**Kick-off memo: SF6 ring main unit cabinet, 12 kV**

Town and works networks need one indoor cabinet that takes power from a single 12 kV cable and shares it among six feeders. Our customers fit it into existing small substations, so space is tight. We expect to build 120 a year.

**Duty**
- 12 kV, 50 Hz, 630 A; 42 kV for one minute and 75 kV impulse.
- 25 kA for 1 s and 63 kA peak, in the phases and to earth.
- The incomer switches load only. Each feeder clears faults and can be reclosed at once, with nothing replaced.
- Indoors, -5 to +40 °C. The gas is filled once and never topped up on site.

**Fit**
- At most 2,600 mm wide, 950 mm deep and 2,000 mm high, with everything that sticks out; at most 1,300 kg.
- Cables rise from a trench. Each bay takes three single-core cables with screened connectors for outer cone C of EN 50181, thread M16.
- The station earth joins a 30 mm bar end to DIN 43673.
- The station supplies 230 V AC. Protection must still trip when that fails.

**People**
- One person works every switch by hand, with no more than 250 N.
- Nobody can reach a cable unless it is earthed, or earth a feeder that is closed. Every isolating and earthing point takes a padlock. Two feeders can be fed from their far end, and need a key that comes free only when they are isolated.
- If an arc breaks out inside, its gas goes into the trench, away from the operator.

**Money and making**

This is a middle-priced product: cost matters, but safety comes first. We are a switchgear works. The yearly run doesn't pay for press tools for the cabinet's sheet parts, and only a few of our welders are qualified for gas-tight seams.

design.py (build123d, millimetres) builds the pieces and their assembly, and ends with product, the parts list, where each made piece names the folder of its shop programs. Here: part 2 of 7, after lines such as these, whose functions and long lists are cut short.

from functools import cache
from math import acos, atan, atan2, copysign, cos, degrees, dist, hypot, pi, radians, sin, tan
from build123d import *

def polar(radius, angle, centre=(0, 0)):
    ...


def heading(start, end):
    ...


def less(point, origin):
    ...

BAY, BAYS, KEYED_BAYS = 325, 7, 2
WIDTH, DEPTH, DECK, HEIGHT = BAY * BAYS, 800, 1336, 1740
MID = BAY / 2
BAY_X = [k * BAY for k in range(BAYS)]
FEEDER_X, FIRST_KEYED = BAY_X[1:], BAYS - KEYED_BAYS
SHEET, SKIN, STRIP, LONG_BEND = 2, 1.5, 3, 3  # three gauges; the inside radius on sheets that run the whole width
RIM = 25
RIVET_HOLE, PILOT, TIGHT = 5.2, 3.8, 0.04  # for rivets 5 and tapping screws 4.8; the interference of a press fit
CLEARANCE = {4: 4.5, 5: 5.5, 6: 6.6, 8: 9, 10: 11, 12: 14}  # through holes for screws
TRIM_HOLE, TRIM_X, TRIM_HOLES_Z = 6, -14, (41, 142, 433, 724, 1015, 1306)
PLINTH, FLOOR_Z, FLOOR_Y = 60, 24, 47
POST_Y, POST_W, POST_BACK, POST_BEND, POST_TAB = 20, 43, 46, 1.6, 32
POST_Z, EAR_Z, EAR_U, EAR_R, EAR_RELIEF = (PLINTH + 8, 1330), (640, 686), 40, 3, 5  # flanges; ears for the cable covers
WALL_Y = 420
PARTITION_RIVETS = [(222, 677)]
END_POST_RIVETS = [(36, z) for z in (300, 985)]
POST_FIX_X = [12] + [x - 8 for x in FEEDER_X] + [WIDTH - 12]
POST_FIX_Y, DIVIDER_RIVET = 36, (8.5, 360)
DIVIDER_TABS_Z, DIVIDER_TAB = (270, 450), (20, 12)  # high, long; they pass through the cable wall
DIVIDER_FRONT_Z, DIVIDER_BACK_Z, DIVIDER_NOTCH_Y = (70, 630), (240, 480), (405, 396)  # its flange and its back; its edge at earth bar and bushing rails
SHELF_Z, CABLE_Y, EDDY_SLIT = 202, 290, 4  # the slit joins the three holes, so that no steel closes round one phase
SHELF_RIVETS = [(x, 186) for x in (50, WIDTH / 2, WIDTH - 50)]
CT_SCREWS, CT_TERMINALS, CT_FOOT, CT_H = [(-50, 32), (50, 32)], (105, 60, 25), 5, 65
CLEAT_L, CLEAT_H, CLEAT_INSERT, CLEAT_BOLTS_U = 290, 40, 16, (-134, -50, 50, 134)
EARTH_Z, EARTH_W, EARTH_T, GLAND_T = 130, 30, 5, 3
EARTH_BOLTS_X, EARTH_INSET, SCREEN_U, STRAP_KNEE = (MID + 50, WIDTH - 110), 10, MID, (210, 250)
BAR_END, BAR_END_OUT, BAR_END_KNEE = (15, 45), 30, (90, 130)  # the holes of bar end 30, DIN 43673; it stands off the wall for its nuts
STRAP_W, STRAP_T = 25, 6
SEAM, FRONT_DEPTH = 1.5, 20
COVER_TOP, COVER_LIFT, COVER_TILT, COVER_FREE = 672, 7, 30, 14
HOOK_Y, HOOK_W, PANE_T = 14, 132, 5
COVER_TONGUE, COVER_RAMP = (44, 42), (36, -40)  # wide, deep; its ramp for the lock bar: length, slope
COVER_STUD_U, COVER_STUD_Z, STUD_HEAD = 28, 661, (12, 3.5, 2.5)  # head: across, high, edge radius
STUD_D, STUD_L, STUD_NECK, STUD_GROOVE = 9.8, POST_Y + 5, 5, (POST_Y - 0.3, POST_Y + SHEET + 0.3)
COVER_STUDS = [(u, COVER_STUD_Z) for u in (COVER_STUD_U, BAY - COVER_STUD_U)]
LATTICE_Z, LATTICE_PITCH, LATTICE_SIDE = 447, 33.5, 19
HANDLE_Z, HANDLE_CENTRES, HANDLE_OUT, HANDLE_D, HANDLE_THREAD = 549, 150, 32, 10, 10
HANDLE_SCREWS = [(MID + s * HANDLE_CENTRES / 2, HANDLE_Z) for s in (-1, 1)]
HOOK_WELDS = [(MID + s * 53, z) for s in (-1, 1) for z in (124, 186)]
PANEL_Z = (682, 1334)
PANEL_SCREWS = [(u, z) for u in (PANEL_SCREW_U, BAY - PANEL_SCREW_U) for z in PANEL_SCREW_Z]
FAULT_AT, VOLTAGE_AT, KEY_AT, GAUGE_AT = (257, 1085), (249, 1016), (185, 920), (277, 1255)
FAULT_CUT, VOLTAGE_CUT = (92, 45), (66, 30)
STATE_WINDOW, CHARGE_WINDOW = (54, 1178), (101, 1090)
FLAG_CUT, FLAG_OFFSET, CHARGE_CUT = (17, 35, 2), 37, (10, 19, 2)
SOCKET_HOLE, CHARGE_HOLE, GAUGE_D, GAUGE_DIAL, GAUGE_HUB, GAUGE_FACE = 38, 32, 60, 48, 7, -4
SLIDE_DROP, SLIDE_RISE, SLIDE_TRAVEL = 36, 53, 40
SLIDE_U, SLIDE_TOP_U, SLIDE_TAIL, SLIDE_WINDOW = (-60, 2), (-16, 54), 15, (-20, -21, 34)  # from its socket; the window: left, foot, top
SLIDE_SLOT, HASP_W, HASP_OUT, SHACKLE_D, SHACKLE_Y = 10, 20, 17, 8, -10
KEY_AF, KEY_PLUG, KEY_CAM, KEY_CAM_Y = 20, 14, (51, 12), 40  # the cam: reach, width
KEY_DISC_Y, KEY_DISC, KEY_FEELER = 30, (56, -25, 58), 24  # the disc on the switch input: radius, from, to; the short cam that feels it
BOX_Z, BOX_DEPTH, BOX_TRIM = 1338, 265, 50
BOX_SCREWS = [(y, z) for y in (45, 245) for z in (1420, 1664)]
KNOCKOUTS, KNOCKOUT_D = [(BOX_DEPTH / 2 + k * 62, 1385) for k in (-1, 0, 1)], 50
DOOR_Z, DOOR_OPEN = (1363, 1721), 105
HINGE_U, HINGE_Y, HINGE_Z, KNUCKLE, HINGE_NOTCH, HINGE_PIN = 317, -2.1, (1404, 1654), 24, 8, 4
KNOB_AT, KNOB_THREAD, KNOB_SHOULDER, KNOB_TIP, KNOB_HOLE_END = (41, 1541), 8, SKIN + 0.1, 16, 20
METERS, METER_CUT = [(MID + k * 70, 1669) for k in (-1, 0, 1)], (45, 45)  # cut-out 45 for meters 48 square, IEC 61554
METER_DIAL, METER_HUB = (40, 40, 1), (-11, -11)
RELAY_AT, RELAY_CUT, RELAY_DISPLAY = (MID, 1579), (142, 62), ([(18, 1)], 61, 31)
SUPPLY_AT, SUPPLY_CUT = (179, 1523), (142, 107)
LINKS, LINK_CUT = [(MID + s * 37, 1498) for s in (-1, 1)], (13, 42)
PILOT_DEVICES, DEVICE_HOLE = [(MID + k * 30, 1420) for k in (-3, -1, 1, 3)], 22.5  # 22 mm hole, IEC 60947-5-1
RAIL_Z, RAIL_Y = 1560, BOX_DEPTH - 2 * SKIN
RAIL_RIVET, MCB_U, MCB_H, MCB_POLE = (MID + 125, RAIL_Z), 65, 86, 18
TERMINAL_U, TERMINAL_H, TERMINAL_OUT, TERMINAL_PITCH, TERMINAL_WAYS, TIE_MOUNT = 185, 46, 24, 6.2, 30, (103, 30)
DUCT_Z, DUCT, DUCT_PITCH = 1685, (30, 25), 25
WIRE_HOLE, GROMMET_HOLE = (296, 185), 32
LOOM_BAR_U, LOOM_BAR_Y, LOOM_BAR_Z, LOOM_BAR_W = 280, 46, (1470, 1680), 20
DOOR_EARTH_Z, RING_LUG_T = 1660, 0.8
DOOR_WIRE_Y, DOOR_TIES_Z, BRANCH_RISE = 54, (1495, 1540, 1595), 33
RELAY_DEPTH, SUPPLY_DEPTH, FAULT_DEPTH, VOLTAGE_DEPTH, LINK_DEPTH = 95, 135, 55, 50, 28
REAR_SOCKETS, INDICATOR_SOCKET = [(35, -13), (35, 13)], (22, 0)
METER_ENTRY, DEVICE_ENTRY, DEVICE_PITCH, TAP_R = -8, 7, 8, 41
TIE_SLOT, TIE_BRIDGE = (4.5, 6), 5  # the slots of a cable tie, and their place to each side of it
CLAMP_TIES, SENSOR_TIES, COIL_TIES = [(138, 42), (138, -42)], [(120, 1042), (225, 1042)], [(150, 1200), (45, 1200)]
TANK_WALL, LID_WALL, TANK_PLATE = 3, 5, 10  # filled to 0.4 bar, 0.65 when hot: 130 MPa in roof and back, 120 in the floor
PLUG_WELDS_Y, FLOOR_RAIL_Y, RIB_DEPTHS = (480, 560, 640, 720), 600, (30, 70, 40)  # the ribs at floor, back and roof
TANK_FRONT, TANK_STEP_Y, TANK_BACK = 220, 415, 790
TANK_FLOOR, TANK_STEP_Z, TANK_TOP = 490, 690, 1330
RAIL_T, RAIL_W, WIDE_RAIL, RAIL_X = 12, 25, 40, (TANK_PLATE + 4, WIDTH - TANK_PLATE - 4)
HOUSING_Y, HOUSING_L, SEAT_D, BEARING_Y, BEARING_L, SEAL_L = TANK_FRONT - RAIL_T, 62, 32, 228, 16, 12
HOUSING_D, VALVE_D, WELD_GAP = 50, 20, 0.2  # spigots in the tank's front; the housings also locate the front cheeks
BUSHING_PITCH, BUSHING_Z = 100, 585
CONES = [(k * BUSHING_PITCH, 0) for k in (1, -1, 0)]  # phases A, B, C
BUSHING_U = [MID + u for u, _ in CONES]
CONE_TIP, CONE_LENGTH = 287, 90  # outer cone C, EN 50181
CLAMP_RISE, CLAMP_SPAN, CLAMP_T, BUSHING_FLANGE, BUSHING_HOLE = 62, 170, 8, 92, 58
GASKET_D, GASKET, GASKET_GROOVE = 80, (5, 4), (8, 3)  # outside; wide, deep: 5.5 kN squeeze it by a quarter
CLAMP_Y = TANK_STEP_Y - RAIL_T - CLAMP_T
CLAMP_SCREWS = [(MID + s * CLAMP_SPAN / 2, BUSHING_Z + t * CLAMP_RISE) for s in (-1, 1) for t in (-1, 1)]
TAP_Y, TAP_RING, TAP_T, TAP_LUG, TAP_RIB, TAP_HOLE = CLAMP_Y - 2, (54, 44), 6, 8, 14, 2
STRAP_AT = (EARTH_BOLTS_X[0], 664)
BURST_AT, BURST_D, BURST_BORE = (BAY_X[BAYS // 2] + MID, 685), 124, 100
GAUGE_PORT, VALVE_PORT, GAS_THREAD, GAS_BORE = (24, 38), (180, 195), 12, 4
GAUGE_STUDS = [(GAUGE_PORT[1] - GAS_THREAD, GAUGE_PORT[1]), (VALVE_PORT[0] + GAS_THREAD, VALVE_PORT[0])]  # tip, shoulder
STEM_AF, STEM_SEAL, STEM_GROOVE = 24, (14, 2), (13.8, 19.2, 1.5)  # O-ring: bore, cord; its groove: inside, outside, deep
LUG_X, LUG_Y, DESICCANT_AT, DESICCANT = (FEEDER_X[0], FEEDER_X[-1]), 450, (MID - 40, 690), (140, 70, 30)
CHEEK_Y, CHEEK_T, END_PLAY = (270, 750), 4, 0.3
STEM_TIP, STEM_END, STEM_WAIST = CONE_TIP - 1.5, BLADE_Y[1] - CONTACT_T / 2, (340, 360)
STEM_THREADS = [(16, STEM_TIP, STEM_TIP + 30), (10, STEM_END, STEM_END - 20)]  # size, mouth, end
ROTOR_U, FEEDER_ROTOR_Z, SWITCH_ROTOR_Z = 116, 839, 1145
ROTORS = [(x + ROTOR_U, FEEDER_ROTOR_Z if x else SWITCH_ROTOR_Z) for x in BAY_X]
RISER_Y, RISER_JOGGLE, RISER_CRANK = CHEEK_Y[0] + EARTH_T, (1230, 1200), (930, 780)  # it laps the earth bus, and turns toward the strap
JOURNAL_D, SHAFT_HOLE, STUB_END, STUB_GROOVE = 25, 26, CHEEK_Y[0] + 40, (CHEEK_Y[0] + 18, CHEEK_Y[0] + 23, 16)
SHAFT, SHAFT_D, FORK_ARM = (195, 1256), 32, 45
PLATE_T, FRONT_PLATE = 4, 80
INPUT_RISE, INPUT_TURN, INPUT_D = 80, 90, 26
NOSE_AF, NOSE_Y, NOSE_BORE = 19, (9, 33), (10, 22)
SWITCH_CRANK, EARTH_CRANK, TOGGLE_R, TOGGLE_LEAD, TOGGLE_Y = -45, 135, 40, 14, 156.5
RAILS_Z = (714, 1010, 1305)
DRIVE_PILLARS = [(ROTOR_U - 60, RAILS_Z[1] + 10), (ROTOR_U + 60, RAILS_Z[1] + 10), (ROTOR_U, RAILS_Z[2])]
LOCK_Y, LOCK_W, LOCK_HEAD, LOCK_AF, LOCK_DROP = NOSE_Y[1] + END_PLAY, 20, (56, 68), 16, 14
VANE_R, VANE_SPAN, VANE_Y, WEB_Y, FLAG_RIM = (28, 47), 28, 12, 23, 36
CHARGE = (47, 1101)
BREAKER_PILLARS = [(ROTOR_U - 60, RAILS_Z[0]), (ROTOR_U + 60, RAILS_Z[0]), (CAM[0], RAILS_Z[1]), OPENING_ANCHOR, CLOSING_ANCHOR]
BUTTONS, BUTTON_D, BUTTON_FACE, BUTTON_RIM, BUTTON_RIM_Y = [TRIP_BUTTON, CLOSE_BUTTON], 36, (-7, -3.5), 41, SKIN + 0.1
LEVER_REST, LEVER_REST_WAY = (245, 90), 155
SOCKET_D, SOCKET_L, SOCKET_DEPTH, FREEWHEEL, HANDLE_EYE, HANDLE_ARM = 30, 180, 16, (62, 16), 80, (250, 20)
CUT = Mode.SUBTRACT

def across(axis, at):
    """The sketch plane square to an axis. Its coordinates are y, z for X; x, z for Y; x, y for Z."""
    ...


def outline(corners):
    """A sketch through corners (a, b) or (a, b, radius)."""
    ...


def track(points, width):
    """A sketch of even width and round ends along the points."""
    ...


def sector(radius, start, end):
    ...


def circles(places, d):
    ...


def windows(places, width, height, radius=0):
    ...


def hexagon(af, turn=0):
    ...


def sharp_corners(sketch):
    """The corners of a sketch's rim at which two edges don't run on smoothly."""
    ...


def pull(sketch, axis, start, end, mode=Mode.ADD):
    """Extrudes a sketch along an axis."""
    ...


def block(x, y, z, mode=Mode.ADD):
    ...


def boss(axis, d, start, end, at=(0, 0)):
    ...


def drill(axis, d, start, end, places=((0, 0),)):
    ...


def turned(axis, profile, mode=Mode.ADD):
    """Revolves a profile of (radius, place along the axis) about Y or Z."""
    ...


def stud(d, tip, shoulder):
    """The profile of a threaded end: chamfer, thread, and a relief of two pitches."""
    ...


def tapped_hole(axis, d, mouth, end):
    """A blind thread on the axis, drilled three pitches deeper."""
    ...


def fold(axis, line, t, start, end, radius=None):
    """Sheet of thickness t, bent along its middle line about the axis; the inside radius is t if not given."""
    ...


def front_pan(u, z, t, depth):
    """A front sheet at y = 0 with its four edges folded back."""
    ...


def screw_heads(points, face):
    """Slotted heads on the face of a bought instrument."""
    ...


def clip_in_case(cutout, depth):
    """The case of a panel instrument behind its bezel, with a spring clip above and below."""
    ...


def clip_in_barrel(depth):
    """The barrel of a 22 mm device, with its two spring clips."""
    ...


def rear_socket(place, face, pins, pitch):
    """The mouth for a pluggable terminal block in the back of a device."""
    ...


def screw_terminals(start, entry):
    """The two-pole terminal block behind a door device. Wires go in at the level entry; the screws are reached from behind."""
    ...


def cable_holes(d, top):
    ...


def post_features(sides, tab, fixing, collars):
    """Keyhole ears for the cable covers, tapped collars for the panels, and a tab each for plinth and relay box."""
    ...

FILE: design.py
@cache
def make_post(collars=True):
    edge, y, waist = (POST_W - SHEET) / 2, POST_Y + SHEET / 2, (EAR_Z[0] - EAR_RELIEF, EAR_Z[1] + EAR_RELIEF)
    with BuildPart() as part:
        for low, high in ((POST_Z[0], waist[0]), (waist[1], POST_Z[1])):
            fold("Z", [(-edge, POST_BACK), (-edge, y), (edge, y), (edge, POST_BACK)], SHEET, low, high, POST_BEND)
        block((-POST_TAB / 2, POST_TAB / 2), (POST_Y, POST_Y + SHEET), waist)
        post_features((-1, 1), (-POST_TAB / 2, POST_TAB / 2), POST_FIX_X[1] - BAY, collars)
        drill("Y", RIVET_HOLE, POST_Y, POST_Y + SHEET, [DIVIDER_RIVET])
    return part.part


def end_post_blank(collars):
    m = SHEET / 2
    fold("Z", [(m, POST_BACK), (m, POST_Y + m), (POST_W / 2, POST_Y + m)], SHEET, *POST_Z, POST_BEND)
    post_features((1,), (2 * SHEET, POST_W / 2), POST_FIX_X[0], collars)
    drill("X", RIVET_HOLE, 0, SHEET, END_POST_RIVETS)


@cache
def make_left_post(collars=True):
    with BuildPart() as part:
        end_post_blank(collars)
    return part.part


@cache
def make_right_post(collars=True):
    with BuildPart() as part:
        end_post_blank(collars)
        mirror(about=Plane.YZ, mode=Mode.REPLACE)
    return part.part


@cache
def make_divider():
    front, back, top, sill = POST_Y + 6, WALL_Y, TANK_STEP_Z - SHEET, PLINTH + SHEET + 1
    (low, high), (under, over) = DIVIDER_BACK_Z, DIVIDER_NOTCH_Y
    with BuildPart() as part:
        pull(outline([(front, sill), (FLOOR_Y + 1, sill), (FLOOR_Y + 1, FLOOR_Z), (under, FLOOR_Z), (under, low), (back, low),
                      (back, high), (over, high), (over, top), (front, top)]), "X", -SHEET / 2, SHEET / 2)
        fold("Z", [(16, POST_Y + 3), (0, POST_Y + 3), (0, front + 10)], SHEET, *DIVIDER_FRONT_Z)
        pull(windows([(back, z) for z in DIVIDER_TABS_Z], 2 * DIVIDER_TAB[1], DIVIDER_TAB[0], 4), "X", -SHEET / 2, SHEET / 2)
        drill("Y", RIVET_HOLE, POST_Y, front, [DIVIDER_RIVET])
        block((-1, 1), (CABLE_Y - 68, 405), (SHELF_Z - SHEET, SHELF_Z + 0.5), CUT)
    return part.part


@cache
def make_partition():
    low, z = TANK_STEP_Z - SHEET, TANK_STEP_Z - 1
    with BuildPart() as part:
        fold("Y", [(1, z - 22), (1, z), (WIDTH - 1, z), (WIDTH - 1, z - 22)], SHEET, FLOOR_Y, 260)
        pull(windows([(x + MID, 37) for x in BAY_X], BAY - POST_W - 2, 30), "Z", low, TANK_STEP_Z)
        pull(windows([(x + ROTOR_U, 0) for x in BAY_X], LOCK_W + 0.5, 2 * (LOCK_Y + PLATE_T + END_PLAY)), "Z", low, TANK_STEP_Z, CUT)
        drill("Z", GROMMET_HOLE, low, TANK_STEP_Z, [(x + WIRE_HOLE[0], WIRE_HOLE[1]) for x in BAY_X])
        drill("X", RIVET_HOLE, 0, WIDTH, PARTITION_RIVETS)
    return part.part


@cache
def make_transformer_shelf():
    with BuildPart() as part:
        fold("X", [(CABLE_Y - 66, SHELF_Z - 1), (WALL_Y - 1, SHELF_Z - 1), (WALL_Y - 1, SHELF_Z - 28)], SHEET, 5, WIDTH - 5, LONG_BEND)
        cable_holes(56, SHELF_Z)
        drill("Z", CLEARANCE[6], SHELF_Z - SHEET, SHELF_Z, [(x + MID + a, CABLE_Y + b) for x in BAY_X for a, b in CT_SCREWS])
        drill("Y", RIVET_HOLE, WALL_Y - SHEET, WALL_Y, SHELF_RIVETS)
        pull(windows([(STRAP_AT[0], WALL_Y)], 36, 28, 3), "Z", SHELF_Z - 28, SHELF_Z, CUT)  # way for the earth strap
    return part.part


@cache
def make_current_transformer():
    rings, (u, y, top) = [(u - MID, 0) for u in BUSHING_U], CT_TERMINALS
    with BuildPart() as part:
        pull(windows([(0, 0)], 302, 116, 8), "Z", 0, CT_FOOT)
        pull(circles(rings, 96), "Z", CT_FOOT, CT_H)
        pull(windows([(u, y)], 60, 18, 2), "Z", 0, top)
        drill("Z", 4.5, top - 8, top, [(u + TERMINAL_PITCH * (k - 3.5), y) for k in range(8)])
        drill("Z", 50, 0, CT_H, rings)
        drill("Z", CLEARANCE[6], 0, CT_FOOT, CT_SCREWS)
    return part.part


@cache
def make_cable_cleat():
    """Two jaws and their four bolts; it hangs under the shelf on the transformer's screws and takes the weight of the cables."""
    bolts = [(u, -CLEAT_H / 2) for u in CLEAT_BOLTS_U]
    with BuildPart() as part:
        pull(windows([(0, 23)], CLEAT_L, 42, 4), "Z", -CLEAT_H, 0)
        pull(windows([(0, -15)], CLEAT_L, 26, 4), "Z", -CLEAT_H, 0)
        drill("Z", 36, -CLEAT_H, 0, [(u - MID, 0) for u in BUSHING_U])
        pull(circles(bolts, 8), "Y", -2, 2)
        for place in bolts:
            pull(Pos(*place) * hexagon(13), "Y", -33.3, -28)
        drill("Z", 6, -CLEAT_INSERT, 0, CT_SCREWS)
    return part.part


@cache
def make_earth_bar():
    m, front = -EARTH_T / 2, -EARTH_T - BAR_END_OUT
    with BuildPart() as part:
        fold("Z", [(EARTH_INSET, m - BAR_END_OUT), (BAR_END_KNEE[0], m - BAR_END_OUT), (BAR_END_KNEE[1], m), (WIDTH - EARTH_INSET, m)], EARTH_T, -EARTH_W / 2, EARTH_W / 2)
        drill("Y", CLEARANCE[8], front, 0, [(x, 0) for x in EARTH_BOLTS_X])
        drill("Y", CLEARANCE[10], front, 0, [(EARTH_INSET + x, 0) for x in BAR_END])
        drill("Y", 8, front, 0, [(x + SCREEN_U, 0) for x in BAY_X])  # M8 for the cable screens
    return part.part


@cache
def make_earth_strap():
    """From the foot of the riser, back under the tank's step and down between two bushings to the earth bar."""
    m, top = STRAP_T / 2, TANK_STEP_Z - STRAP_T
    head, upper, lower = RISER_Y + EARTH_T + m, CLAMP_Y - m, WALL_Y - EARTH_T - m
    with BuildPart() as part:
        fold("X", [(head, STRAP_AT[1] - EARTH_W / 2), (head, top), (upper, top), (upper, STRAP_KNEE[1]), (lower, STRAP_KNEE[0]), (lower, EARTH_Z - EARTH_W / 2)],
             STRAP_T, -STRAP_W / 2, STRAP_W / 2)
        drill("Y", CLEARANCE[10], head - m, head + m, [(0, STRAP_AT[1])])
        drill("Y", CLEARANCE[8], lower - m, lower + m, [(0, EARTH_Z)])
    return part.part


# ================================================================ cable covers and operating panels
@cache
def make_cable_cover():
    half, knee = COVER_TONGUE[0] / 2, (COVER_TONGUE[1], COVER_TOP - SHEET / 2)
    with BuildPart() as part:
        front_pan((SEAM, BAY - SEAM), (PLINTH, COVER_TOP), SHEET, FRONT_DEPTH - 0.3)
        fold("X", [(10, knee[1]), knee, polar(*COVER_RAMP, knee)], SHEET, ROTOR_U - half, ROTOR_U + half)  # tongue for the lock bar
        with BuildSketch(across("Y", 0)):
            with Locations((MID, LATTICE_Z)):
                for columns, rows in ((5, 4), (4, 3)):
                    with GridLocations(LATTICE_PITCH, LATTICE_PITCH, columns, rows):
                        Rectangle(LATTICE_SIDE, LATTICE_SIDE, rotation=45)
        extrude(amount=-SHEET, mode=CUT)
        pull(windows([(MID, HOOK_Y)], HOOK_W + 1, 3), "Z", PLINTH, PLINTH + SHEET, CUT)
        drill("Y", CLEARANCE[5], 0, SHEET, HOOK_WELDS + HANDLE_SCREWS)
        drill("Y", STUD_D + 0.2, 0, SHEET, COVER_STUDS)
    return part.part


@cache
def make_cover_handle():
    half, grip = HANDLE_CENTRES / 2, HANDLE_D / 2 - HANDLE_OUT
    with BuildPart() as part:
        with BuildLine():
            FilletPolyline((-half, 0), (-half, grip), (half, grip), (half, 0), radius=16)
        with BuildSketch(across("Y", 0)):
            with Locations((-half, 0)):
                Circle(HANDLE_D / 2)
        sweep()
        drill("Y", 5, -HANDLE_THREAD, 0, [(-half, 0), (half, 0)])
    return part.part


@cache
def make_cover_pane():
    with BuildPart() as part:
        pull(windows([(0, 0)], 190, 156, 5), "Y", SHEET, SHEET + PANE_T)
    return part.part


@cache
def make_cover_hook():
    with BuildPart() as part:
        fold("X", [(3, 200), (3, 105), (HOOK_Y, 85), (HOOK_Y, PLINTH - COVER_FREE + 0.5)], SHEET, MID - HOOK_W / 2, MID + HOOK_W / 2)
    return part.part


@cache
def make_cover_stud():
    (head, high, edge), (front, back), shank, neck = STUD_HEAD, STUD_GROOVE, STUD_D / 2, STUD_NECK / 2
    with BuildPart() as part:
        turned("Y", [(0, -high), (head / 2, -high, edge), (head / 2, 0), (shank, 0), (shank, front), (neck, front),
                     (neck, back), (shank, back), (shank, STUD_L - 1), (shank - 1, STUD_L), (0, STUD_L)])
    return part.part


def hasp(u, sill):
    """An ear turned out of the slot's lower edge. A padlock goes through it and the lug of the shut slide."""
    m, half = SKIN / 2, HASP_W / 2
    block((u - half - SKIN, u + half + SKIN), (0, SKIN), (sill - 3 * SKIN, sill + HASP_OUT), CUT)
    fold("X", [(m, sill - 4 * SKIN), (m, sill - m), (-HASP_OUT, sill - m)], SKIN, u - half, u + half)
    drill("Z", SHACKLE_D, sill - SKIN, sill, [(u, SHACKLE_Y)])


def panel_blank(rotor_z):
    """An operating panel with the openings of the three-position drive and the voltage indicator."""
    sockets = [(ROTOR_U, rotor_z + s * INPUT_RISE) for s in (-1, 1)]
    front_pan((0.5, BAY - 0.5), PANEL_Z, SKIN, FRONT_DEPTH)
    drill("Y", 7.5, 0, SKIN, PANEL_SCREWS)
    drill("Y", SOCKET_HOLE, 0, SKIN, sockets)
    pull(windows([(u + FLAG_OFFSET, z) for u, z in sockets], *FLAG_CUT), "Y", 0, SKIN, CUT)
    pull(windows([(u + SLIDE_U[1], z - SLIDE_DROP) for u, z in sockets], 2 * SLIDE_TRAVEL, SLIDE_SLOT), "Y", 0, SKIN, CUT)
    for u, z in sockets:
        hasp(u + SLIDE_U[1] + SLIDE_TRAVEL / 2, z - SLIDE_DROP - SLIDE_SLOT / 2)
    pull(windows([VOLTAGE_AT], *VOLTAGE_CUT), "Y", 0, SKIN, CUT)


def breaker_panel_blank():
    panel_blank(FEEDER_ROTOR_Z)
    drill("Y", BUTTON_D + 0.5, 0, SKIN, BUTTONS)
    drill("Y", CHARGE_HOLE, 0, SKIN, [CHARGE])
    pull(windows([STATE_WINDOW], *FLAG_CUT), "Y", 0, SKIN, CUT)
    pull(windows([CHARGE_WINDOW], *CHARGE_CUT), "Y", 0, SKIN, CUT)
    pull(windows([FAULT_AT], *FAULT_CUT), "Y", 0, SKIN, CUT)


@cache
def make_switch_panel():
    with BuildPart() as part:
        panel_blank(SWITCH_ROTOR_Z)
    return part.part


@cache
def make_breaker_panel():
    with BuildPart() as part:
        breaker_panel_blank()
    return part.part


@cache
def make_keyed_panel():
    with BuildPart() as part:
        breaker_panel_blank()
        pull(circles([KEY_AT], DEVICE_HOLE) & windows([KEY_AT], KEY_AF + 0.3, DEVICE_HOLE + 1), "Y", 0, SKIN, CUT)
    return part.part


@cache
def make_gauge_panel():
    with BuildPart() as part:
        add(make_keyed_panel())
        drill("Y", GAUGE_D + 1, 0, SKIN, [GAUGE_AT])
    return part.part


@cache
def make_fault_indicator():
    with BuildPart() as part:
        pull(windows([(0, 0)], 96, 48, 2), "Y", -5, 0)
        clip_in_case(FAULT_CUT, FAULT_DEPTH)
        rear_socket(INDICATOR_SOCKET, FAULT_DEPTH, 6, 3.81)
        boss("Y", 18, -8, -5, (29, -5))
        pull(circles([(-30 + 13 * k, 0) for k in range(4)], 6), "Y", -6.5, -5)
        pull(circles([(-33, -12), (9, -12), (34, 13)], 4), "Y", -6, -5)
    return part.part


@cache
def make_voltage_indicator():
    with BuildPart() as part:
        pull(windows([(0, 0)], 71, 35, 2), "Y", -4, 0)
        clip_in_case(VOLTAGE_CUT, VOLTAGE_DEPTH)
        rear_socket(INDICATOR_SOCKET, VOLTAGE_DEPTH, 4, 3.81)
        pull(circles([(16 * k, 7) for k in (-1, 0, 1)], 6), "Y", -5.5, -4)
        drill("Y", 4, -4, 8, [(16 * k, -7) for k in (-1, 0, 1)])
        screw_heads([(s * 31, 0) for s in (-1, 1)], -4)
    return part.part


@cache
def make_key_lock():
    with BuildPart() as part:
        turned("Y", [(0, -5), (11, -5), (14, -2), (14, 0), (0, 0)])
        clip_in_barrel(KEY_DISC_Y - 0.1)
        pull(windows([(s * KEY_AF, 0) for s in (-1, 1)], KEY_AF, KEY_AF), "Y", 0, KEY_CAM_Y, CUT)
        drill("Y", KEY_PLUG + 0.1, -5, KEY_CAM_Y)
    return part.part


@cache
def make_key_plug():
    """Its cam can be turned up, and the key drawn, only while the switch is open and the slide over its input is shut."""
    with BuildPart() as part:
        boss("Y", KEY_PLUG, -5, KEY_CAM_Y + STRIP)
        pull(track([(0, 0), (0, -KEY_CAM[0])], KEY_CAM[1]), "Y", KEY_CAM_Y, KEY_CAM_Y + STRIP)
        pull(track([(0, 0), (0, -KEY_FEELER)], KEY_CAM[1]), "Y", KEY_DISC_Y, KEY_DISC_Y + STRIP)
        block((-1, 1), (-5, 15), (-5, 5), CUT)
    return part.part


@cache
def make_key_disc():
    """On the hexagon of the switch input. It stands in the way of the lock's short cam until the crank has carried the blades open."""
    with BuildSketch() as plan:
        Circle(FLAG_RIM / 2)
        add(sector(*KEY_DISC))
        fillet(sharp_corners(plan.sketch_local), 2)
        add(hexagon(NOSE_AF + 0.25, SWITCH_CRANK), mode=CUT)
    with BuildPart() as part:
        pull(plan.sketch, "Y", KEY_DISC_Y, KEY_DISC_Y + STRIP)
    return part.part


# ================================================================ relay compartments
def box_end_blank():
    m = SHEET / 2
    fold("Z", [(-RIM, m), (-m, m), (-m, BOX_DEPTH - m), (-RIM, BOX_DEPTH - m)], SHEET, DECK + 4, HEIGHT - 4)
    fold("Y", [(-RIM, DECK + m), (-m, DECK + m), (-m, HEIGHT - m), (-RIM, HEIGHT - m)], SHEET, 4, BOX_DEPTH - 4)
    drill("X", CLEARANCE[5], -SHEET, 0, BOX_SCREWS)
    drill("Y", TRIM_HOLE, 0, BOX_DEPTH, [(TRIM_X, DECK + BOX_TRIM), (TRIM_X, HEIGHT - BOX_TRIM)])
    with BuildSketch() as knockouts:
        with Locations(*KNOCKOUTS):
            Circle(KNOCKOUT_D / 2)
            Circle(KNOCKOUT_D / 2 - SHEET, mode=CUT)
            Rectangle(3, KNOCKOUT_D + SHEET, mode=CUT)
    pull(knockouts.sketch, "X", -SHEET, 0, CUT)


@cache
def make_left_box_end():
    with BuildPart() as part:
        box_end_blank()
    return part.part


@cache
def make_right_box_end():
    with BuildPart() as part:
        box_end_blank()
        mirror(about=Plane.YZ, mode=Mode.REPLACE)
    return part.part


@cache
def make_box_floor():
    m = SKIN / 2
    with BuildPart() as part:
        fold("X", [(m, DOOR_Z[0] - 2), (m, BOX_Z + m), (BOX_DEPTH - m, BOX_Z + m), (BOX_DEPTH - m, DOOR_Z[0] - 2)], SKIN, 0, WIDTH, LONG_BEND)
        drill("Z", CLEARANCE[5], BOX_Z, BOX_Z + SKIN, [(x, POST_FIX_Y) for x in POST_FIX_X])
        drill("Z", GROMMET_HOLE, BOX_Z, BOX_Z + SKIN, [(x + WIRE_HOLE[0], WIRE_HOLE[1]) for x in BAY_X])
        drill("Z", SOCKET_D + 1, BOX_Z, BOX_Z + SKIN, [LEVER_REST])  # the operating lever is kept here
    return part.part


@cache
def make_box_roof():
    m = SKIN / 2
    with BuildPart() as part:
        fold("X", [(m, DOOR_Z[1] + 2), (m, HEIGHT - m), (BOX_DEPTH - m, HEIGHT - m), (BOX_DEPTH - m, DOOR_Z[1] + 2)], SKIN, 0, WIDTH, LONG_BEND)
    return part.part


def hinge_lugs(z):
    """A tongue of the side wall reaches into the door's notch and carries two lugs. The open door stops on their noses."""
    m, pivot, edge = SKIN / 2, (HINGE_U, HINGE_Y), (HINGE_U - HINGE_NOTCH, 0)
    front, rise, round_by = 4 + m, KNUCKLE / 2 + 0.3 + m, HINGE_NOTCH - 0.5
    nose_u, nose_y = polar(dist(pivot, edge), heading(pivot, edge) + DOOR_OPEN, pivot)
    left, right, cheek, tip = HINGE_U - round_by, BAY - 2 * SKIN - 0.4, HINGE_Y - round_by, nose_y - 1.5
    block((BAY - 30, BAY), (FRONT_DEPTH, FRONT_DEPTH + 2 * SKIN), (z - 34, z + 34), CUT)
    fold("Z", [(left, front), (BAY - m, front), (BAY - m, FRONT_DEPTH + 10)], SKIN, z - rise + 3 * m, z + rise - 3 * m)
    fold("X", [(0, z - rise), (front, z - rise), (front, z + rise), (0, z + rise)], SKIN, left, right)
    for level in (z - rise, z + rise):
        pull(outline([(left, 0), (left, cheek, round_by), (nose_u + 0.45, cheek), (nose_u + 0.45, tip), (right, tip, 2), (right, 0)]),
             "Z", level - m, level + m)
    drill("Z", HINGE_PIN, z - rise - m, z + rise + m, [pivot])


@cache
def make_relay_case():
    m, low, high = SKIN / 2, BOX_Z + SKIN, HEIGHT - SKIN
    front, back = FRONT_DEPTH + m, RAIL_Y + m
    with BuildPart() as part:
        fold("Z", [(22, front), (m, front), (m, back), (BAY - m, back), (BAY - m, front), (BAY - 26, front)], SKIN, low + LONG_BEND, high - LONG_BEND)
        for x in (0, BAY - SKIN):
            block((x, x + SKIN), (FRONT_DEPTH + 2 * SKIN, RAIL_Y - SKIN), (low, high))
        drill("X", PILOT, 0, BAY, BOX_SCREWS)
        drill("X", KNOCKOUT_D, 0, BAY, KNOCKOUTS[-1:])  # way for the station's cables
        drill("Y", RIVET_HOLE, RAIL_Y, RAIL_Y + SKIN, [RAIL_RIVET])
        for x in (0, BAY - 2 * SKIN):  # the rail and the duct run through all bays
            for z, deep, wide in ((RAIL_Z, 9, 35), (DUCT_Z, *DUCT)):
                block((x, x + 2 * SKIN), (RAIL_Y - deep - 0.5, RAIL_Y + SKIN), (z - wide / 2 - 0.5, z + wide / 2 + 0.5), CUT)
        for z in HINGE_Z:
            hinge_lugs(z)
    return part.part


def door_blank():
    front_pan((2, BAY - 2), DOOR_Z, SKIN, FRONT_DEPTH - 2)
    block((2, 2 + SKIN), (FRONT_DEPTH - 2, FRONT_DEPTH), (DOOR_Z[0] + 2 * SKIN, DOOR_Z[1] - 2 * SKIN))  # the latch side shuts on the case
    for z in HINGE_Z:
        low, high, bore = z - KNUCKLE / 2, z + KNUCKLE / 2, -HINGE_Y
        block((HINGE_U - HINGE_NOTCH, BAY), (0, FRONT_DEPTH), (low - 4.5, high + 4.5), CUT)
        block((HINGE_U - HINGE_NOTCH, HINGE_U), (0, SKIN), (low, high))
        pull(Pos(HINGE_U, HINGE_Y) * sector(bore + SKIN, -180, 90), "Z", low, high)  # curled knuckle
        drill("Z", 2 * bore, low, high, [(HINGE_U, HINGE_Y)])
    pull(windows(METERS, *METER_CUT), "Y", 0, SKIN, CUT)
    drill("Y", 12.3, 0, SKIN, [KNOB_AT])


@cache
def make_supply_door():
    with BuildPart() as part:
        door_blank()
        pull(windows([SUPPLY_AT], *SUPPLY_CUT), "Y", 0, SKIN, CUT)
    return part.part


@cache
def make_relay_door():
    with BuildPart() as part:
        door_blank()
        pull(windows([RELAY_AT], *RELAY_CUT), "Y", 0, SKIN, CUT)
        pull(windows(LINKS, *LINK_CUT), "Y", 0, SKIN, CUT)
        drill("Y", DEVICE_HOLE, 0, SKIN, PILOT_DEVICES)
    return part.part


@cache
def make_loom_bar():
    """Stands off the door beside the hinges; the loom is tied to it, and the door's earth lead screwed to it."""
    (low, high), foot, bar, half = LOOM_BAR_Z, SKIN + STRIP / 2, LOOM_BAR_Y - STRIP / 2, LOOM_BAR_W / 2
    with BuildPart() as part:
        fold("X", [(foot, low - LOOM_BAR_W), (foot, low), (bar, low), (bar, high), (foot, high), (foot, high + LOOM_BAR_W)], STRIP, -half, half)
        drill("Y", 5, LOOM_BAR_Y - STRIP, LOOM_BAR_Y, [(0, DOOR_EARTH_Z)])
        for z in DOOR_TIES_Z:
            pull(windows([(-half, z), (half, z)], 4, 6, 1), "Y", LOOM_BAR_Y - STRIP, LOOM_BAR_Y, CUT)
    return part.part


@cache
def make_hinge_pin():
    with BuildPart() as part:
        Cylinder(HINGE_PIN / 2, KNUCKLE + 6)
        chamfer(part.edges().filter_by(GeomType.CIRCLE), 0.4)
    return part.part


@cache
def make_door_knob():
    with BuildPart() as part:
        for y, half_width, half_height in ((-0.1, 13, 28), (-20, 6, 22)):
            with BuildSketch(across("Y", y)):
                Ellipse(half_width, half_height)
        loft()
        boss("Y", 12, -0.1, KNOB_SHOULDER)
        boss("Y", KNOB_THREAD, KNOB_SHOULDER, KNOB_TIP)
    return part.part


@cache
def make_door_cam():
    behind = FRONT_DEPTH + SKIN
    with BuildPart() as part:
        boss("Y", 20, KNOB_SHOULDER, behind)
        pull(track([(0, 0), (-22, 0)], 20), "Y", behind, behind + 3)
        drill("Y", KNOB_THREAD, KNOB_SHOULDER, KNOB_HOLE_END)
    return part.part


@cache
def make_ammeter():
    with BuildPart() as part:
        pull(windows([(0, 0)], 48, 48, 2.5), "Y", -6, 0)
        pull(windows([(0, 0)], *METER_DIAL), "Y", -6, -4, CUT)
        for k in range(7):
            pull(track([polar(r, 15 * k, METER_HUB) for r in (24, 27)], 0.7), "Y", -4, -3.7, CUT)
        boss("Y", 9, -6, -4, METER_HUB)
        pull(track([METER_HUB, polar(24, 60, METER_HUB)], 1.2), "Y", -6, -5.4)
        clip_in_case(METER_CUT, 48)
        screw_terminals(48, METER_ENTRY)
    return part.part

@cache
def make_relay_display():
    with BuildPart() as part:
        pull(windows(*RELAY_DISPLAY), "Y", -7.5, -6)
    return part.part


@cache
def make_relay():
    keypad = (-35, 2)
    with BuildPart() as part:
        pull(windows([(0, 0)], 154, 72, 3), "Y", -8, 0)
        pull(windows(*RELAY_DISPLAY), "Y", -8, -6, CUT)
        pull(circles([keypad] + [polar(12, 90 * k, keypad) for k in range(4)] + [(-53, 14), (-53, -10)], 7), "Y", -9.5, -8)
        pull(circles([(58, 21 - 8 * k) for k in range(6)], 3), "Y", -9, -8)
        clip_in_case(RELAY_CUT, RELAY_DEPTH)
        rear_socket(REAR_SOCKETS[0], RELAY_DEPTH, 7, 5.08)
        drill("Y", 4.5, RELAY_DEPTH - 8, RELAY_DEPTH, [(u + TERMINAL_PITCH * (k - 1.5), z) for u, z in REAR_SOCKETS[1:] for k in range(4)])
    return part.part


@cache
def make_dc_supply():
    with BuildPart() as part:
        pull(windows([(0, 0)], 150, 115, 1), "Y", -6, 0)
        pull(windows([(0, 19 * k) for k in range(-2, 3)], 134, 3), "Y", -6, -4.5, CUT)  # grooves between the ribs of its face
        pull(windows([(-14, 0)], 35, 115), "Y", -7.5, -6)
        pull(windows([(s * 70.5, 0) for s in (-1, 1)], 7, 113), "Y", -9, -6)
        pull(circles([(-22, 12 * k) for k in range(-2, 3)], 4), "Y", -8.5, -7.5)
        for z in (-25, 25):
            ears = [(-82, z), (82, z)]
            pull(track(ears, 9), "Y", -2, 0)
            screw_heads(ears, -2)
        clip_in_case(SUPPLY_CUT, SUPPLY_DEPTH)
        for place, pins in zip(REAR_SOCKETS, (3, 2)):
            rear_socket(place, SUPPLY_DEPTH, pins, 5.08)
    return part.part


@cache
def make_trip_link():
    with BuildPart() as part:
        pull(windows([(0, 0)], 17, 48, 2), "Y", -7, 0)
        pull(track([(0, -15), (0, 15)], 8), "Y", -10, -7)
        pull(circles([(0, -15), (0, 15)], 12), "Y", -22, -7)
        clip_in_case(LINK_CUT, LINK_DEPTH)
        drill("Y", 4.5, LINK_DEPTH - 8, LINK_DEPTH, [(0, s * DEVICE_PITCH / 2) for s in (-1, 1)])
    return part.part


@cache
def make_push_button():
    with BuildPart() as part:
        turned("Y", [(0, -13), (11.5, -13, 1.5), (11.5, -11), (14.5, -11, 1), (14.5, 0), (0, 0)])
        clip_in_barrel(44)
        screw_terminals(44, DEVICE_ENTRY)
    return part.part


@cache
def make_lamp():
    with BuildPart() as part:
        turned("Y", [(0, -14), (14.5, -14, 6), (14.5, 0), (0, 0)])
        clip_in_barrel(44)
        screw_terminals(44, DEVICE_ENTRY)
    return part.part


@cache
def make_din_rail():
    half = [(0, 13.5), (-6.5, 13.5), (-6.5, 17.5), (-7.5, 17.5), (-7.5, 12.5), (-1, 12.5)]  # EN 60715, 35 x 7.5
    with BuildPart() as part:
        pull(outline(half + [(y, -z) for y, z in half[::-1]]), "X", 15, WIDTH - 15)
        drill("Y", RIVET_HOLE, -1, 0, [(x + RAIL_RIVET[0], 0) for x in BAY_X[::2]])
    return part.part


@cache
def make_wiring_duct():
    deep, wide = DUCT
    with BuildPart() as part:
        pull(windows([(-deep / 2, 0)], deep, wide), "X", 25, WIDTH - 20)
        pull(windows([(-deep / 2, 0)], deep - 3, wide - 3), "X", 25, WIDTH - 20, CUT)
        pull(windows([(x, -deep / 2 - 2) for x in range(MCB_U - DUCT_PITCH, WIDTH - 25, DUCT_PITCH)], 10, deep - 10), "Z", -wide / 2, wide / 2, CUT)
    return part.part


def rail_foot(x):
    """The recess, hook and catch of a device on the 35 mm rail."""
    half = [(-7.5, 17.65), (-6.2, 17.65), (-6.2, 16.4), (-5.6, 16.4), (-3, 18)]
    pull(outline(half + [(y, -z) for y, z in half[::-1]]), "X", *x, CUT)


@cache
def make_control_breaker():
    sides, poles, shoulder, nose = (-MCB_POLE, MCB_POLE), (-MCB_POLE / 2, MCB_POLE / 2), -51.5, -72  # modular device, DIN 43880
    with BuildPart() as part:
        block(sides, (shoulder, -3), (-MCB_H / 2, MCB_H / 2))
        block(sides, (nose, shoulder), (-22.5, 22.5))
        block((-15, 15), (nose - 10, nose), (2, 10))
        rail_foot(sides)
        drill("Y", 6, shoulder, shoulder + 6.5, [(x, s * (MCB_H / 2 - 10)) for x in poles for s in (-1, 1)])
        for z in (-MCB_H / 2, MCB_H / 2 - 10):
            pull(windows([(x, -TERMINAL_OUT) for x in poles], 8, 8), "Z", z, z + 10, CUT)
    return part.part


def terminal_way(number):
    return TERMINAL_PITCH * (number - (TERMINAL_WAYS + 1) / 2)


@cache
def make_terminal_strip():
    half, end, (u, out) = TERMINAL_H / 2, TERMINAL_WAYS * TERMINAL_PITCH / 2, TIE_MOUNT
    with BuildPart() as part:
        pull(outline([(-3, -half), (-3, half), (-32, half), (-46, 12), (-46, -12), (-32, -half)]), "X", -end, end)
        block((end, u + 8), (-14, -3), (-half, half))  # end stop
        block((u - 5, u + 5), (-out, -14), (-8, 8))
        block((u - 5, u + 5), (3 - out, -14), (-4, 4), CUT)
        rail_foot((-end, u + 8))
        for z in (-half, half - 8):
            pull(windows([(terminal_way(k + 1), -TERMINAL_OUT) for k in range(TERMINAL_WAYS)], 4, 5), "Z", z, z + 8, CUT)
    return part.part


@cache
def make_grommet(t):
    r, bore, lip = GROMMET_HOLE / 2, 12.5, 3
    with BuildPart() as part:
        turned("Z", [(bore, -lip), (r - 0.5, -lip), (r + 1, 0), (r, 0), (r, t), (r + 2, t), (r + 2, t + lip), (bore, t + lip)])
    return part.part


# ================================================================ tank and gas system
SHAFTS = [(x + SHAFT[0], SHAFT[1]) for x in FEEDER_X]
GAUGE = (BAY_X[-1] + GAUGE_AT[0], GAUGE_AT[1])
PILLARS = DRIVE_PILLARS + [(x + u, z) for x in FEEDER_X for u, z in BREAKER_PILLARS]


@cache
def make_tank_body():
    m = TANK_WALL / 2
    with BuildPart() as part:
        fold("X", [(TANK_FRONT + m, TANK_TOP - LID_WALL), (TANK_FRONT + m, TANK_STEP_Z + m), (TANK_STEP_Y + m, TANK_STEP_Z + m),
                   (TANK_STEP_Y + m, TANK_FLOOR + m), (TANK_BACK, TANK_FLOOR + m)], TANK_WALL, TANK_PLATE, WIDTH - TANK_PLATE)
        drill("Y", HOUSING_D + WELD_GAP, TANK_FRONT, TANK_FRONT + TANK_WALL, ROTORS + SHAFTS)
        drill("Y", VALVE_D + WELD_GAP, TANK_FRONT, TANK_FRONT + TANK_WALL, [GAUGE])
        drill("Y", BUSHING_HOLE, TANK_STEP_Y, TANK_STEP_Y + TANK_WALL, [(x + u, BUSHING_Z) for x in BAY_X for u in BUSHING_U])
        drill("Z", BURST_BORE, TANK_FLOOR, TANK_FLOOR + TANK_WALL, [BURST_AT])
        pull(windows([(STRAP_AT[0], RISER_Y + EARTH_T / 2)], EARTH_W + WELD_GAP, EARTH_T + WELD_GAP), "Z", TANK_STEP_Z, TANK_STEP_Z + TANK_WALL, CUT)
        pull(windows([(x, y) for x in FEEDER_X for y in PLUG_WELDS_Y], 6, 40, 2.5), "Z", TANK_FLOOR, TANK_FLOOR + TANK_WALL, CUT)  # welded shut onto the ribs
    return part.part


@cache
def make_tank_lid():
    m = LID_WALL / 2
    with BuildPart() as part:
        fold("X", [(TANK_FRONT, TANK_TOP - m), (TANK_BACK - m, TANK_TOP - m), (TANK_BACK - m, TANK_FLOOR + TANK_WALL)], LID_WALL, TANK_PLATE, WIDTH - TANK_PLATE)
    return part.part


@cache
def make_tank_end():
    with BuildPart() as part:
        pull(outline([(TANK_FRONT, TANK_TOP), (TANK_FRONT, TANK_STEP_Z, 2 * TANK_WALL), (TANK_STEP_Y, TANK_STEP_Z, TANK_WALL), (TANK_STEP_Y, TANK_FLOOR, 2 * TANK_WALL),
                      (TANK_BACK, TANK_FLOOR), (TANK_BACK, TANK_TOP, 2 * LID_WALL)]), "X", 0, TANK_PLATE)
    return part.part


@cache
def make_tank_rib():
    """A frame between two bays, which ties roof, back and floor against the gas pressure."""
    top, back, floor = TANK_TOP - LID_WALL, TANK_BACK - LID_WALL, TANK_FLOOR + TANK_WALL
    sill, post, lintel = floor + RIB_DEPTHS[0], back - RIB_DEPTHS[1], top - RIB_DEPTHS[2]
    with BuildPart() as part:
        pull(outline([(TANK_FRONT + 15, top), (back - 8, top), (back, top - 8), (back, floor + 8), (back - 8, floor), (TANK_STEP_Y + 15, floor), (TANK_STEP_Y + 15, floor + 10),
                      (TANK_STEP_Y + 40, sill), (post, sill, 30), (post, lintel, 30), (TANK_FRONT + 45, lintel), (TANK_FRONT + 15, top - 10)]),
             "X", -TANK_PLATE / 2, TANK_PLATE / 2)
    return part.part


def mechanism_rail(level, width):
    """A flat bar that stiffens the tank's front, tapped M8 for the pillars at its level."""
    block(RAIL_X, (-RAIL_T, 0), (-width / 2, width / 2))
    drill("Y", 8, -RAIL_T, 0, [(x, z - level) for x, z in PILLARS if abs(z - level) < width / 2])


@cache
def make_lower_rail():
    with BuildPart() as part:
        mechanism_rail(RAILS_Z[0], RAIL_W)
    return part.part


@cache
def make_middle_rail():
    with BuildPart() as part:
        mechanism_rail(RAILS_Z[1], WIDE_RAIL)
    return part.part


@cache
def make_upper_rail():
    with BuildPart() as part:
        mechanism_rail(RAILS_Z[2], RAIL_W)
    return part.part


@cache
def make_bushing_rail():
    with BuildPart() as part:
        block(RAIL_X, (-RAIL_T, 0), (-RAIL_W / 2, RAIL_W / 2))
        drill("Y", 8, -RAIL_T, 0, [(x + u, 0) for x in BAY_X for u, _ in CLAMP_SCREWS[::2]])
    return part.part


@cache
def make_floor_rail():
    with BuildPart() as part:
        block(RAIL_X, (-RAIL_T / 2, RAIL_T / 2), (-RAIL_W, 0))
    return part.part


@cache
def make_lifting_lug():
    with BuildPart() as part:
        pull(outline([(-55, 0), (55, 0), (28, 62, 20), (-28, 62, 20)]), "X", -TANK_PLATE / 2, TANK_PLATE / 2)
        drill("X", 30, -TANK_PLATE / 2, TANK_PLATE / 2, [(0, 30)])
    return part.part


@cache
def make_shaft_housing():
    """Seal and needle bearing share one seat, and go in from outside the tank."""
    front, back, seat, floor = HOUSING_Y, HOUSING_Y + HOUSING_L, (SEAT_D - TIGHT) / 2, BEARING_Y + BEARING_L + SEAL_L
    spigot, collar, bore = HOUSING_D / 2, HOUSING_D / 2 + 3, SHAFT_HOLE / 2
    with BuildPart() as part:
        turned("Y", [(seat + 0.4, front), (collar - 0.5, front), (collar, front + 0.5), (collar, TANK_FRONT), (spigot, TANK_FRONT), (spigot, back - 1), (spigot - 1, back),
                     (bore, back), (bore, floor), (seat, floor), (seat, BEARING_Y), (seat + 0.4, BEARING_Y - 1.5)])
    return part.part


@cache
def make_bursting_disc():
    """A domed foil in its welding ring."""
    bore, rim = BURST_BORE / 2, BURST_D / 2
    with BuildPart() as part:
        turned("Z", [(0, -2), (bore / 2, -2, 100), (bore, -9), (bore, 0), (rim, 0), (rim, -3), (bore + 6, -3), (bore + 6, -14), (bore, -14), (bore, -9.4), (bore / 2, -2.4, 100), (0, -2.4)])
    return part.part


def gas_port(mouth, end):
    """A tapped hole along y, with the groove of an O-ring round its mouth."""
    inner, outer, deep = STEM_GROOVE
    floor = mouth + (deep if end > mouth else -deep)
    drill("Y", GAS_THREAD, min(mouth, end), max(mouth, end))
    turned("Y", [(inner / 2, mouth), (outer / 2, mouth), (outer / 2, floor), (inner / 2, floor)], CUT)


@cache
def make_fill_valve():
    with BuildPart() as part:
        pull(hexagon(24, 30), "Y", VALVE_PORT[0], TANK_FRONT)
        boss("Y", VALVE_D, TANK_FRONT, TANK_FRONT + 8)
        gas_port(*VALVE_PORT)
        drill("Y", GAS_BORE, VALVE_PORT[1], TANK_FRONT + 8)
    return part.part


@cache
def make_gauge_stem():
    """Hexagon bar. Its shoulders close the O-ring grooves of gauge and valve."""
    front, back = GAUGE_STUDS
    with BuildPart() as part:
        turned("Y", [(0, front[0]), *stud(GAS_THREAD, *front), *stud(GAS_THREAD, *back)[::-1], (0, back[0])])
        pull(hexagon(STEM_AF, 30), "Y", front[1], back[1])
        drill("Y", GAS_BORE, front[0], back[0])
    return part.part


@cache
def make_stem_seal():
    with BuildPart() as part:
        Torus(sum(STEM_SEAL) / 2, STEM_SEAL[1] / 2)
    return part.part


@cache
def make_gauge():
    dial, rim, bezel, back, needle = GAUGE_DIAL / 2, GAUGE_D / 2, GAUGE_FACE - 4, 18, GAUGE_FACE - 3
    with BuildPart() as part:
        turned("Y", [(0, GAUGE_FACE), (dial, GAUGE_FACE), (dial, bezel), (rim, bezel, 2), (rim, back), (STEM_AF / 2, back), (STEM_AF / 2, GAUGE_PORT[1]), (0, GAUGE_PORT[1])])
        for k in range(10):
            pull(track([polar(r, 30 * k - 45) for r in (18, 22)], 0.7), "Y", GAUGE_FACE, GAUGE_FACE + 0.3, CUT)
        boss("Y", GAUGE_HUB, needle, GAUGE_FACE)
        pull(track([(0, 0), polar(20, 80)], 1.6), "Y", needle, needle + 1)
        gas_port(*GAUGE_PORT[::-1])
    return part.part


@cache
def make_desiccant():
    with BuildPart() as part:
        pull(windows([(0, 0)], *DESICCANT[:2], 10), "Z", 0, DESICCANT[2])
    return part.part


@cache
def make_desiccant_cage():
    m, (length, width, height) = SKIN / 2, DESICCANT
    leg, foot, lip, top = length / 2 + 2, length / 2 + 22, width / 2 + 3 * m, height + m
    with BuildPart() as part:
        fold("Y", [(-foot, m), (-leg, m), (-leg, top), (leg, top), (leg, m), (foot, m)], SKIN, -width / 2, width / 2)
        fold("X", [(-lip, 8), (-lip, top), (lip, top), (lip, height - 7)], SKIN, 10 - length / 2, length / 2 - 10)
        drill("Z", 16, height, height + SKIN, [(30 * i, 15 * j) for i in (-1, 0, 1) for j in (-1, 1)])
    return part.part


# ================================================================ bushings
@cache
def make_bushing():
    """The three cones of a bay on one flange, which seats on the tank's wall and so limits the squeeze of its gasket."""
    foot, flange = CONE_TIP + CONE_LENGTH, TANK_STEP_Y - RAIL_T
    with BuildPart() as cone:
        turned("Y", [(0, CONE_TIP), (23, CONE_TIP, 1), (28, foot), (35, foot), (35, flange), (28.5, flange), (28.5, TANK_STEP_Y),
                     (28, flange + 30), (20, STEM_END - 6), (18, STEM_END - 4), (0, STEM_END - 4)])  # outer cone C, EN 50181
        pull(track([(0, 30), (0, TAP_R)], TAP_RIB), "Y", TAP_Y, flange)
    with BuildPart() as part:
        pull(track(CONES[:2], BUSHING_FLANGE), "Y", flange, TANK_STEP_Y)
        pull(gasket_loop(GASKET_GROOVE[0]), "Y", TANK_STEP_Y - GASKET_GROOVE[1], TANK_STEP_Y, CUT)
        for u, _ in CONES:
            add(Pos(u, 0, 0) * cone.part)
            for insert in (make_bushing_stem(False), make_coupling_ring(False)):
                add(Pos(u, 0, 0) * insert, mode=CUT)
    return part.part


@cache
def make_coupling_ring(drilled=True):
    """The capacitive tap, 8 pF to the stem. It is cast in; the lead of the voltage indicator is soldered into its lug."""
    with BuildPart() as part:
        boss("Y", TAP_RING[0], TAP_Y, TAP_Y + TAP_T)
        pull(track([(0, 0), (0, TAP_R)], TAP_LUG), "Y", TAP_Y, TAP_Y + TAP_T)
        drill("Y", TAP_RING[1], TAP_Y, TAP_Y + TAP_T)
        if drilled:
            drill("Y", TAP_HOLE, TAP_Y, TAP_Y + TAP_T, [(0, TAP_R)])
    return part.part


@cache
def make_bushing_stem(tapped=True):
    """The waist, and a knurl ahead of it, key the stem in the resin."""
    start, end = STEM_WAIST
    with BuildPart() as part:
        turned("Y", [(0, STEM_TIP), (12.5, STEM_TIP), (12.5, start), (11, start + 3), (11, end - 3), (12.5, end), (12.5, STEM_END), (0, STEM_END)])
        for hole in STEM_THREADS * tapped:
            tapped_hole("Y", *hole)
    return part.part


def gasket_loop(width):
    with BuildSketch() as loop:
        add(track(CONES[:2], GASKET_D))
        add(track(CONES[:2], GASKET_D - 2 * width), mode=CUT)
    return loop.sketch


@cache
def make_bushing_gasket():
    with BuildPart() as part:
        pull(gasket_loop(GASKET[0]), "Y", -GASKET[1], 0)
    return part.part


@cache
def make_bushing_clamp():
    with BuildPart() as part:
        pull(windows([(0, 0)], 300, 2 * CLAMP_RISE + 26, 20), "Y", -CLAMP_T, 0)
        drill("Y", 71, -CLAMP_T, 0, CONES)
        for u, _ in CONES:
            pull(track([(u, 0), (u, TAP_R)], TAP_RIB + 1), "Y", -CLAMP_T, 0, CUT)
        drill("Y", CLEARANCE[8], -CLAMP_T, 0, [less(p, (MID, BUSHING_Z)) for p in CLAMP_SCREWS])
        drill("Y", 5, -CLAMP_T, 0, about(CLAMP_TIES, (-TIE_BRIDGE, 0), (TIE_BRIDGE, 0)))
    return part.part
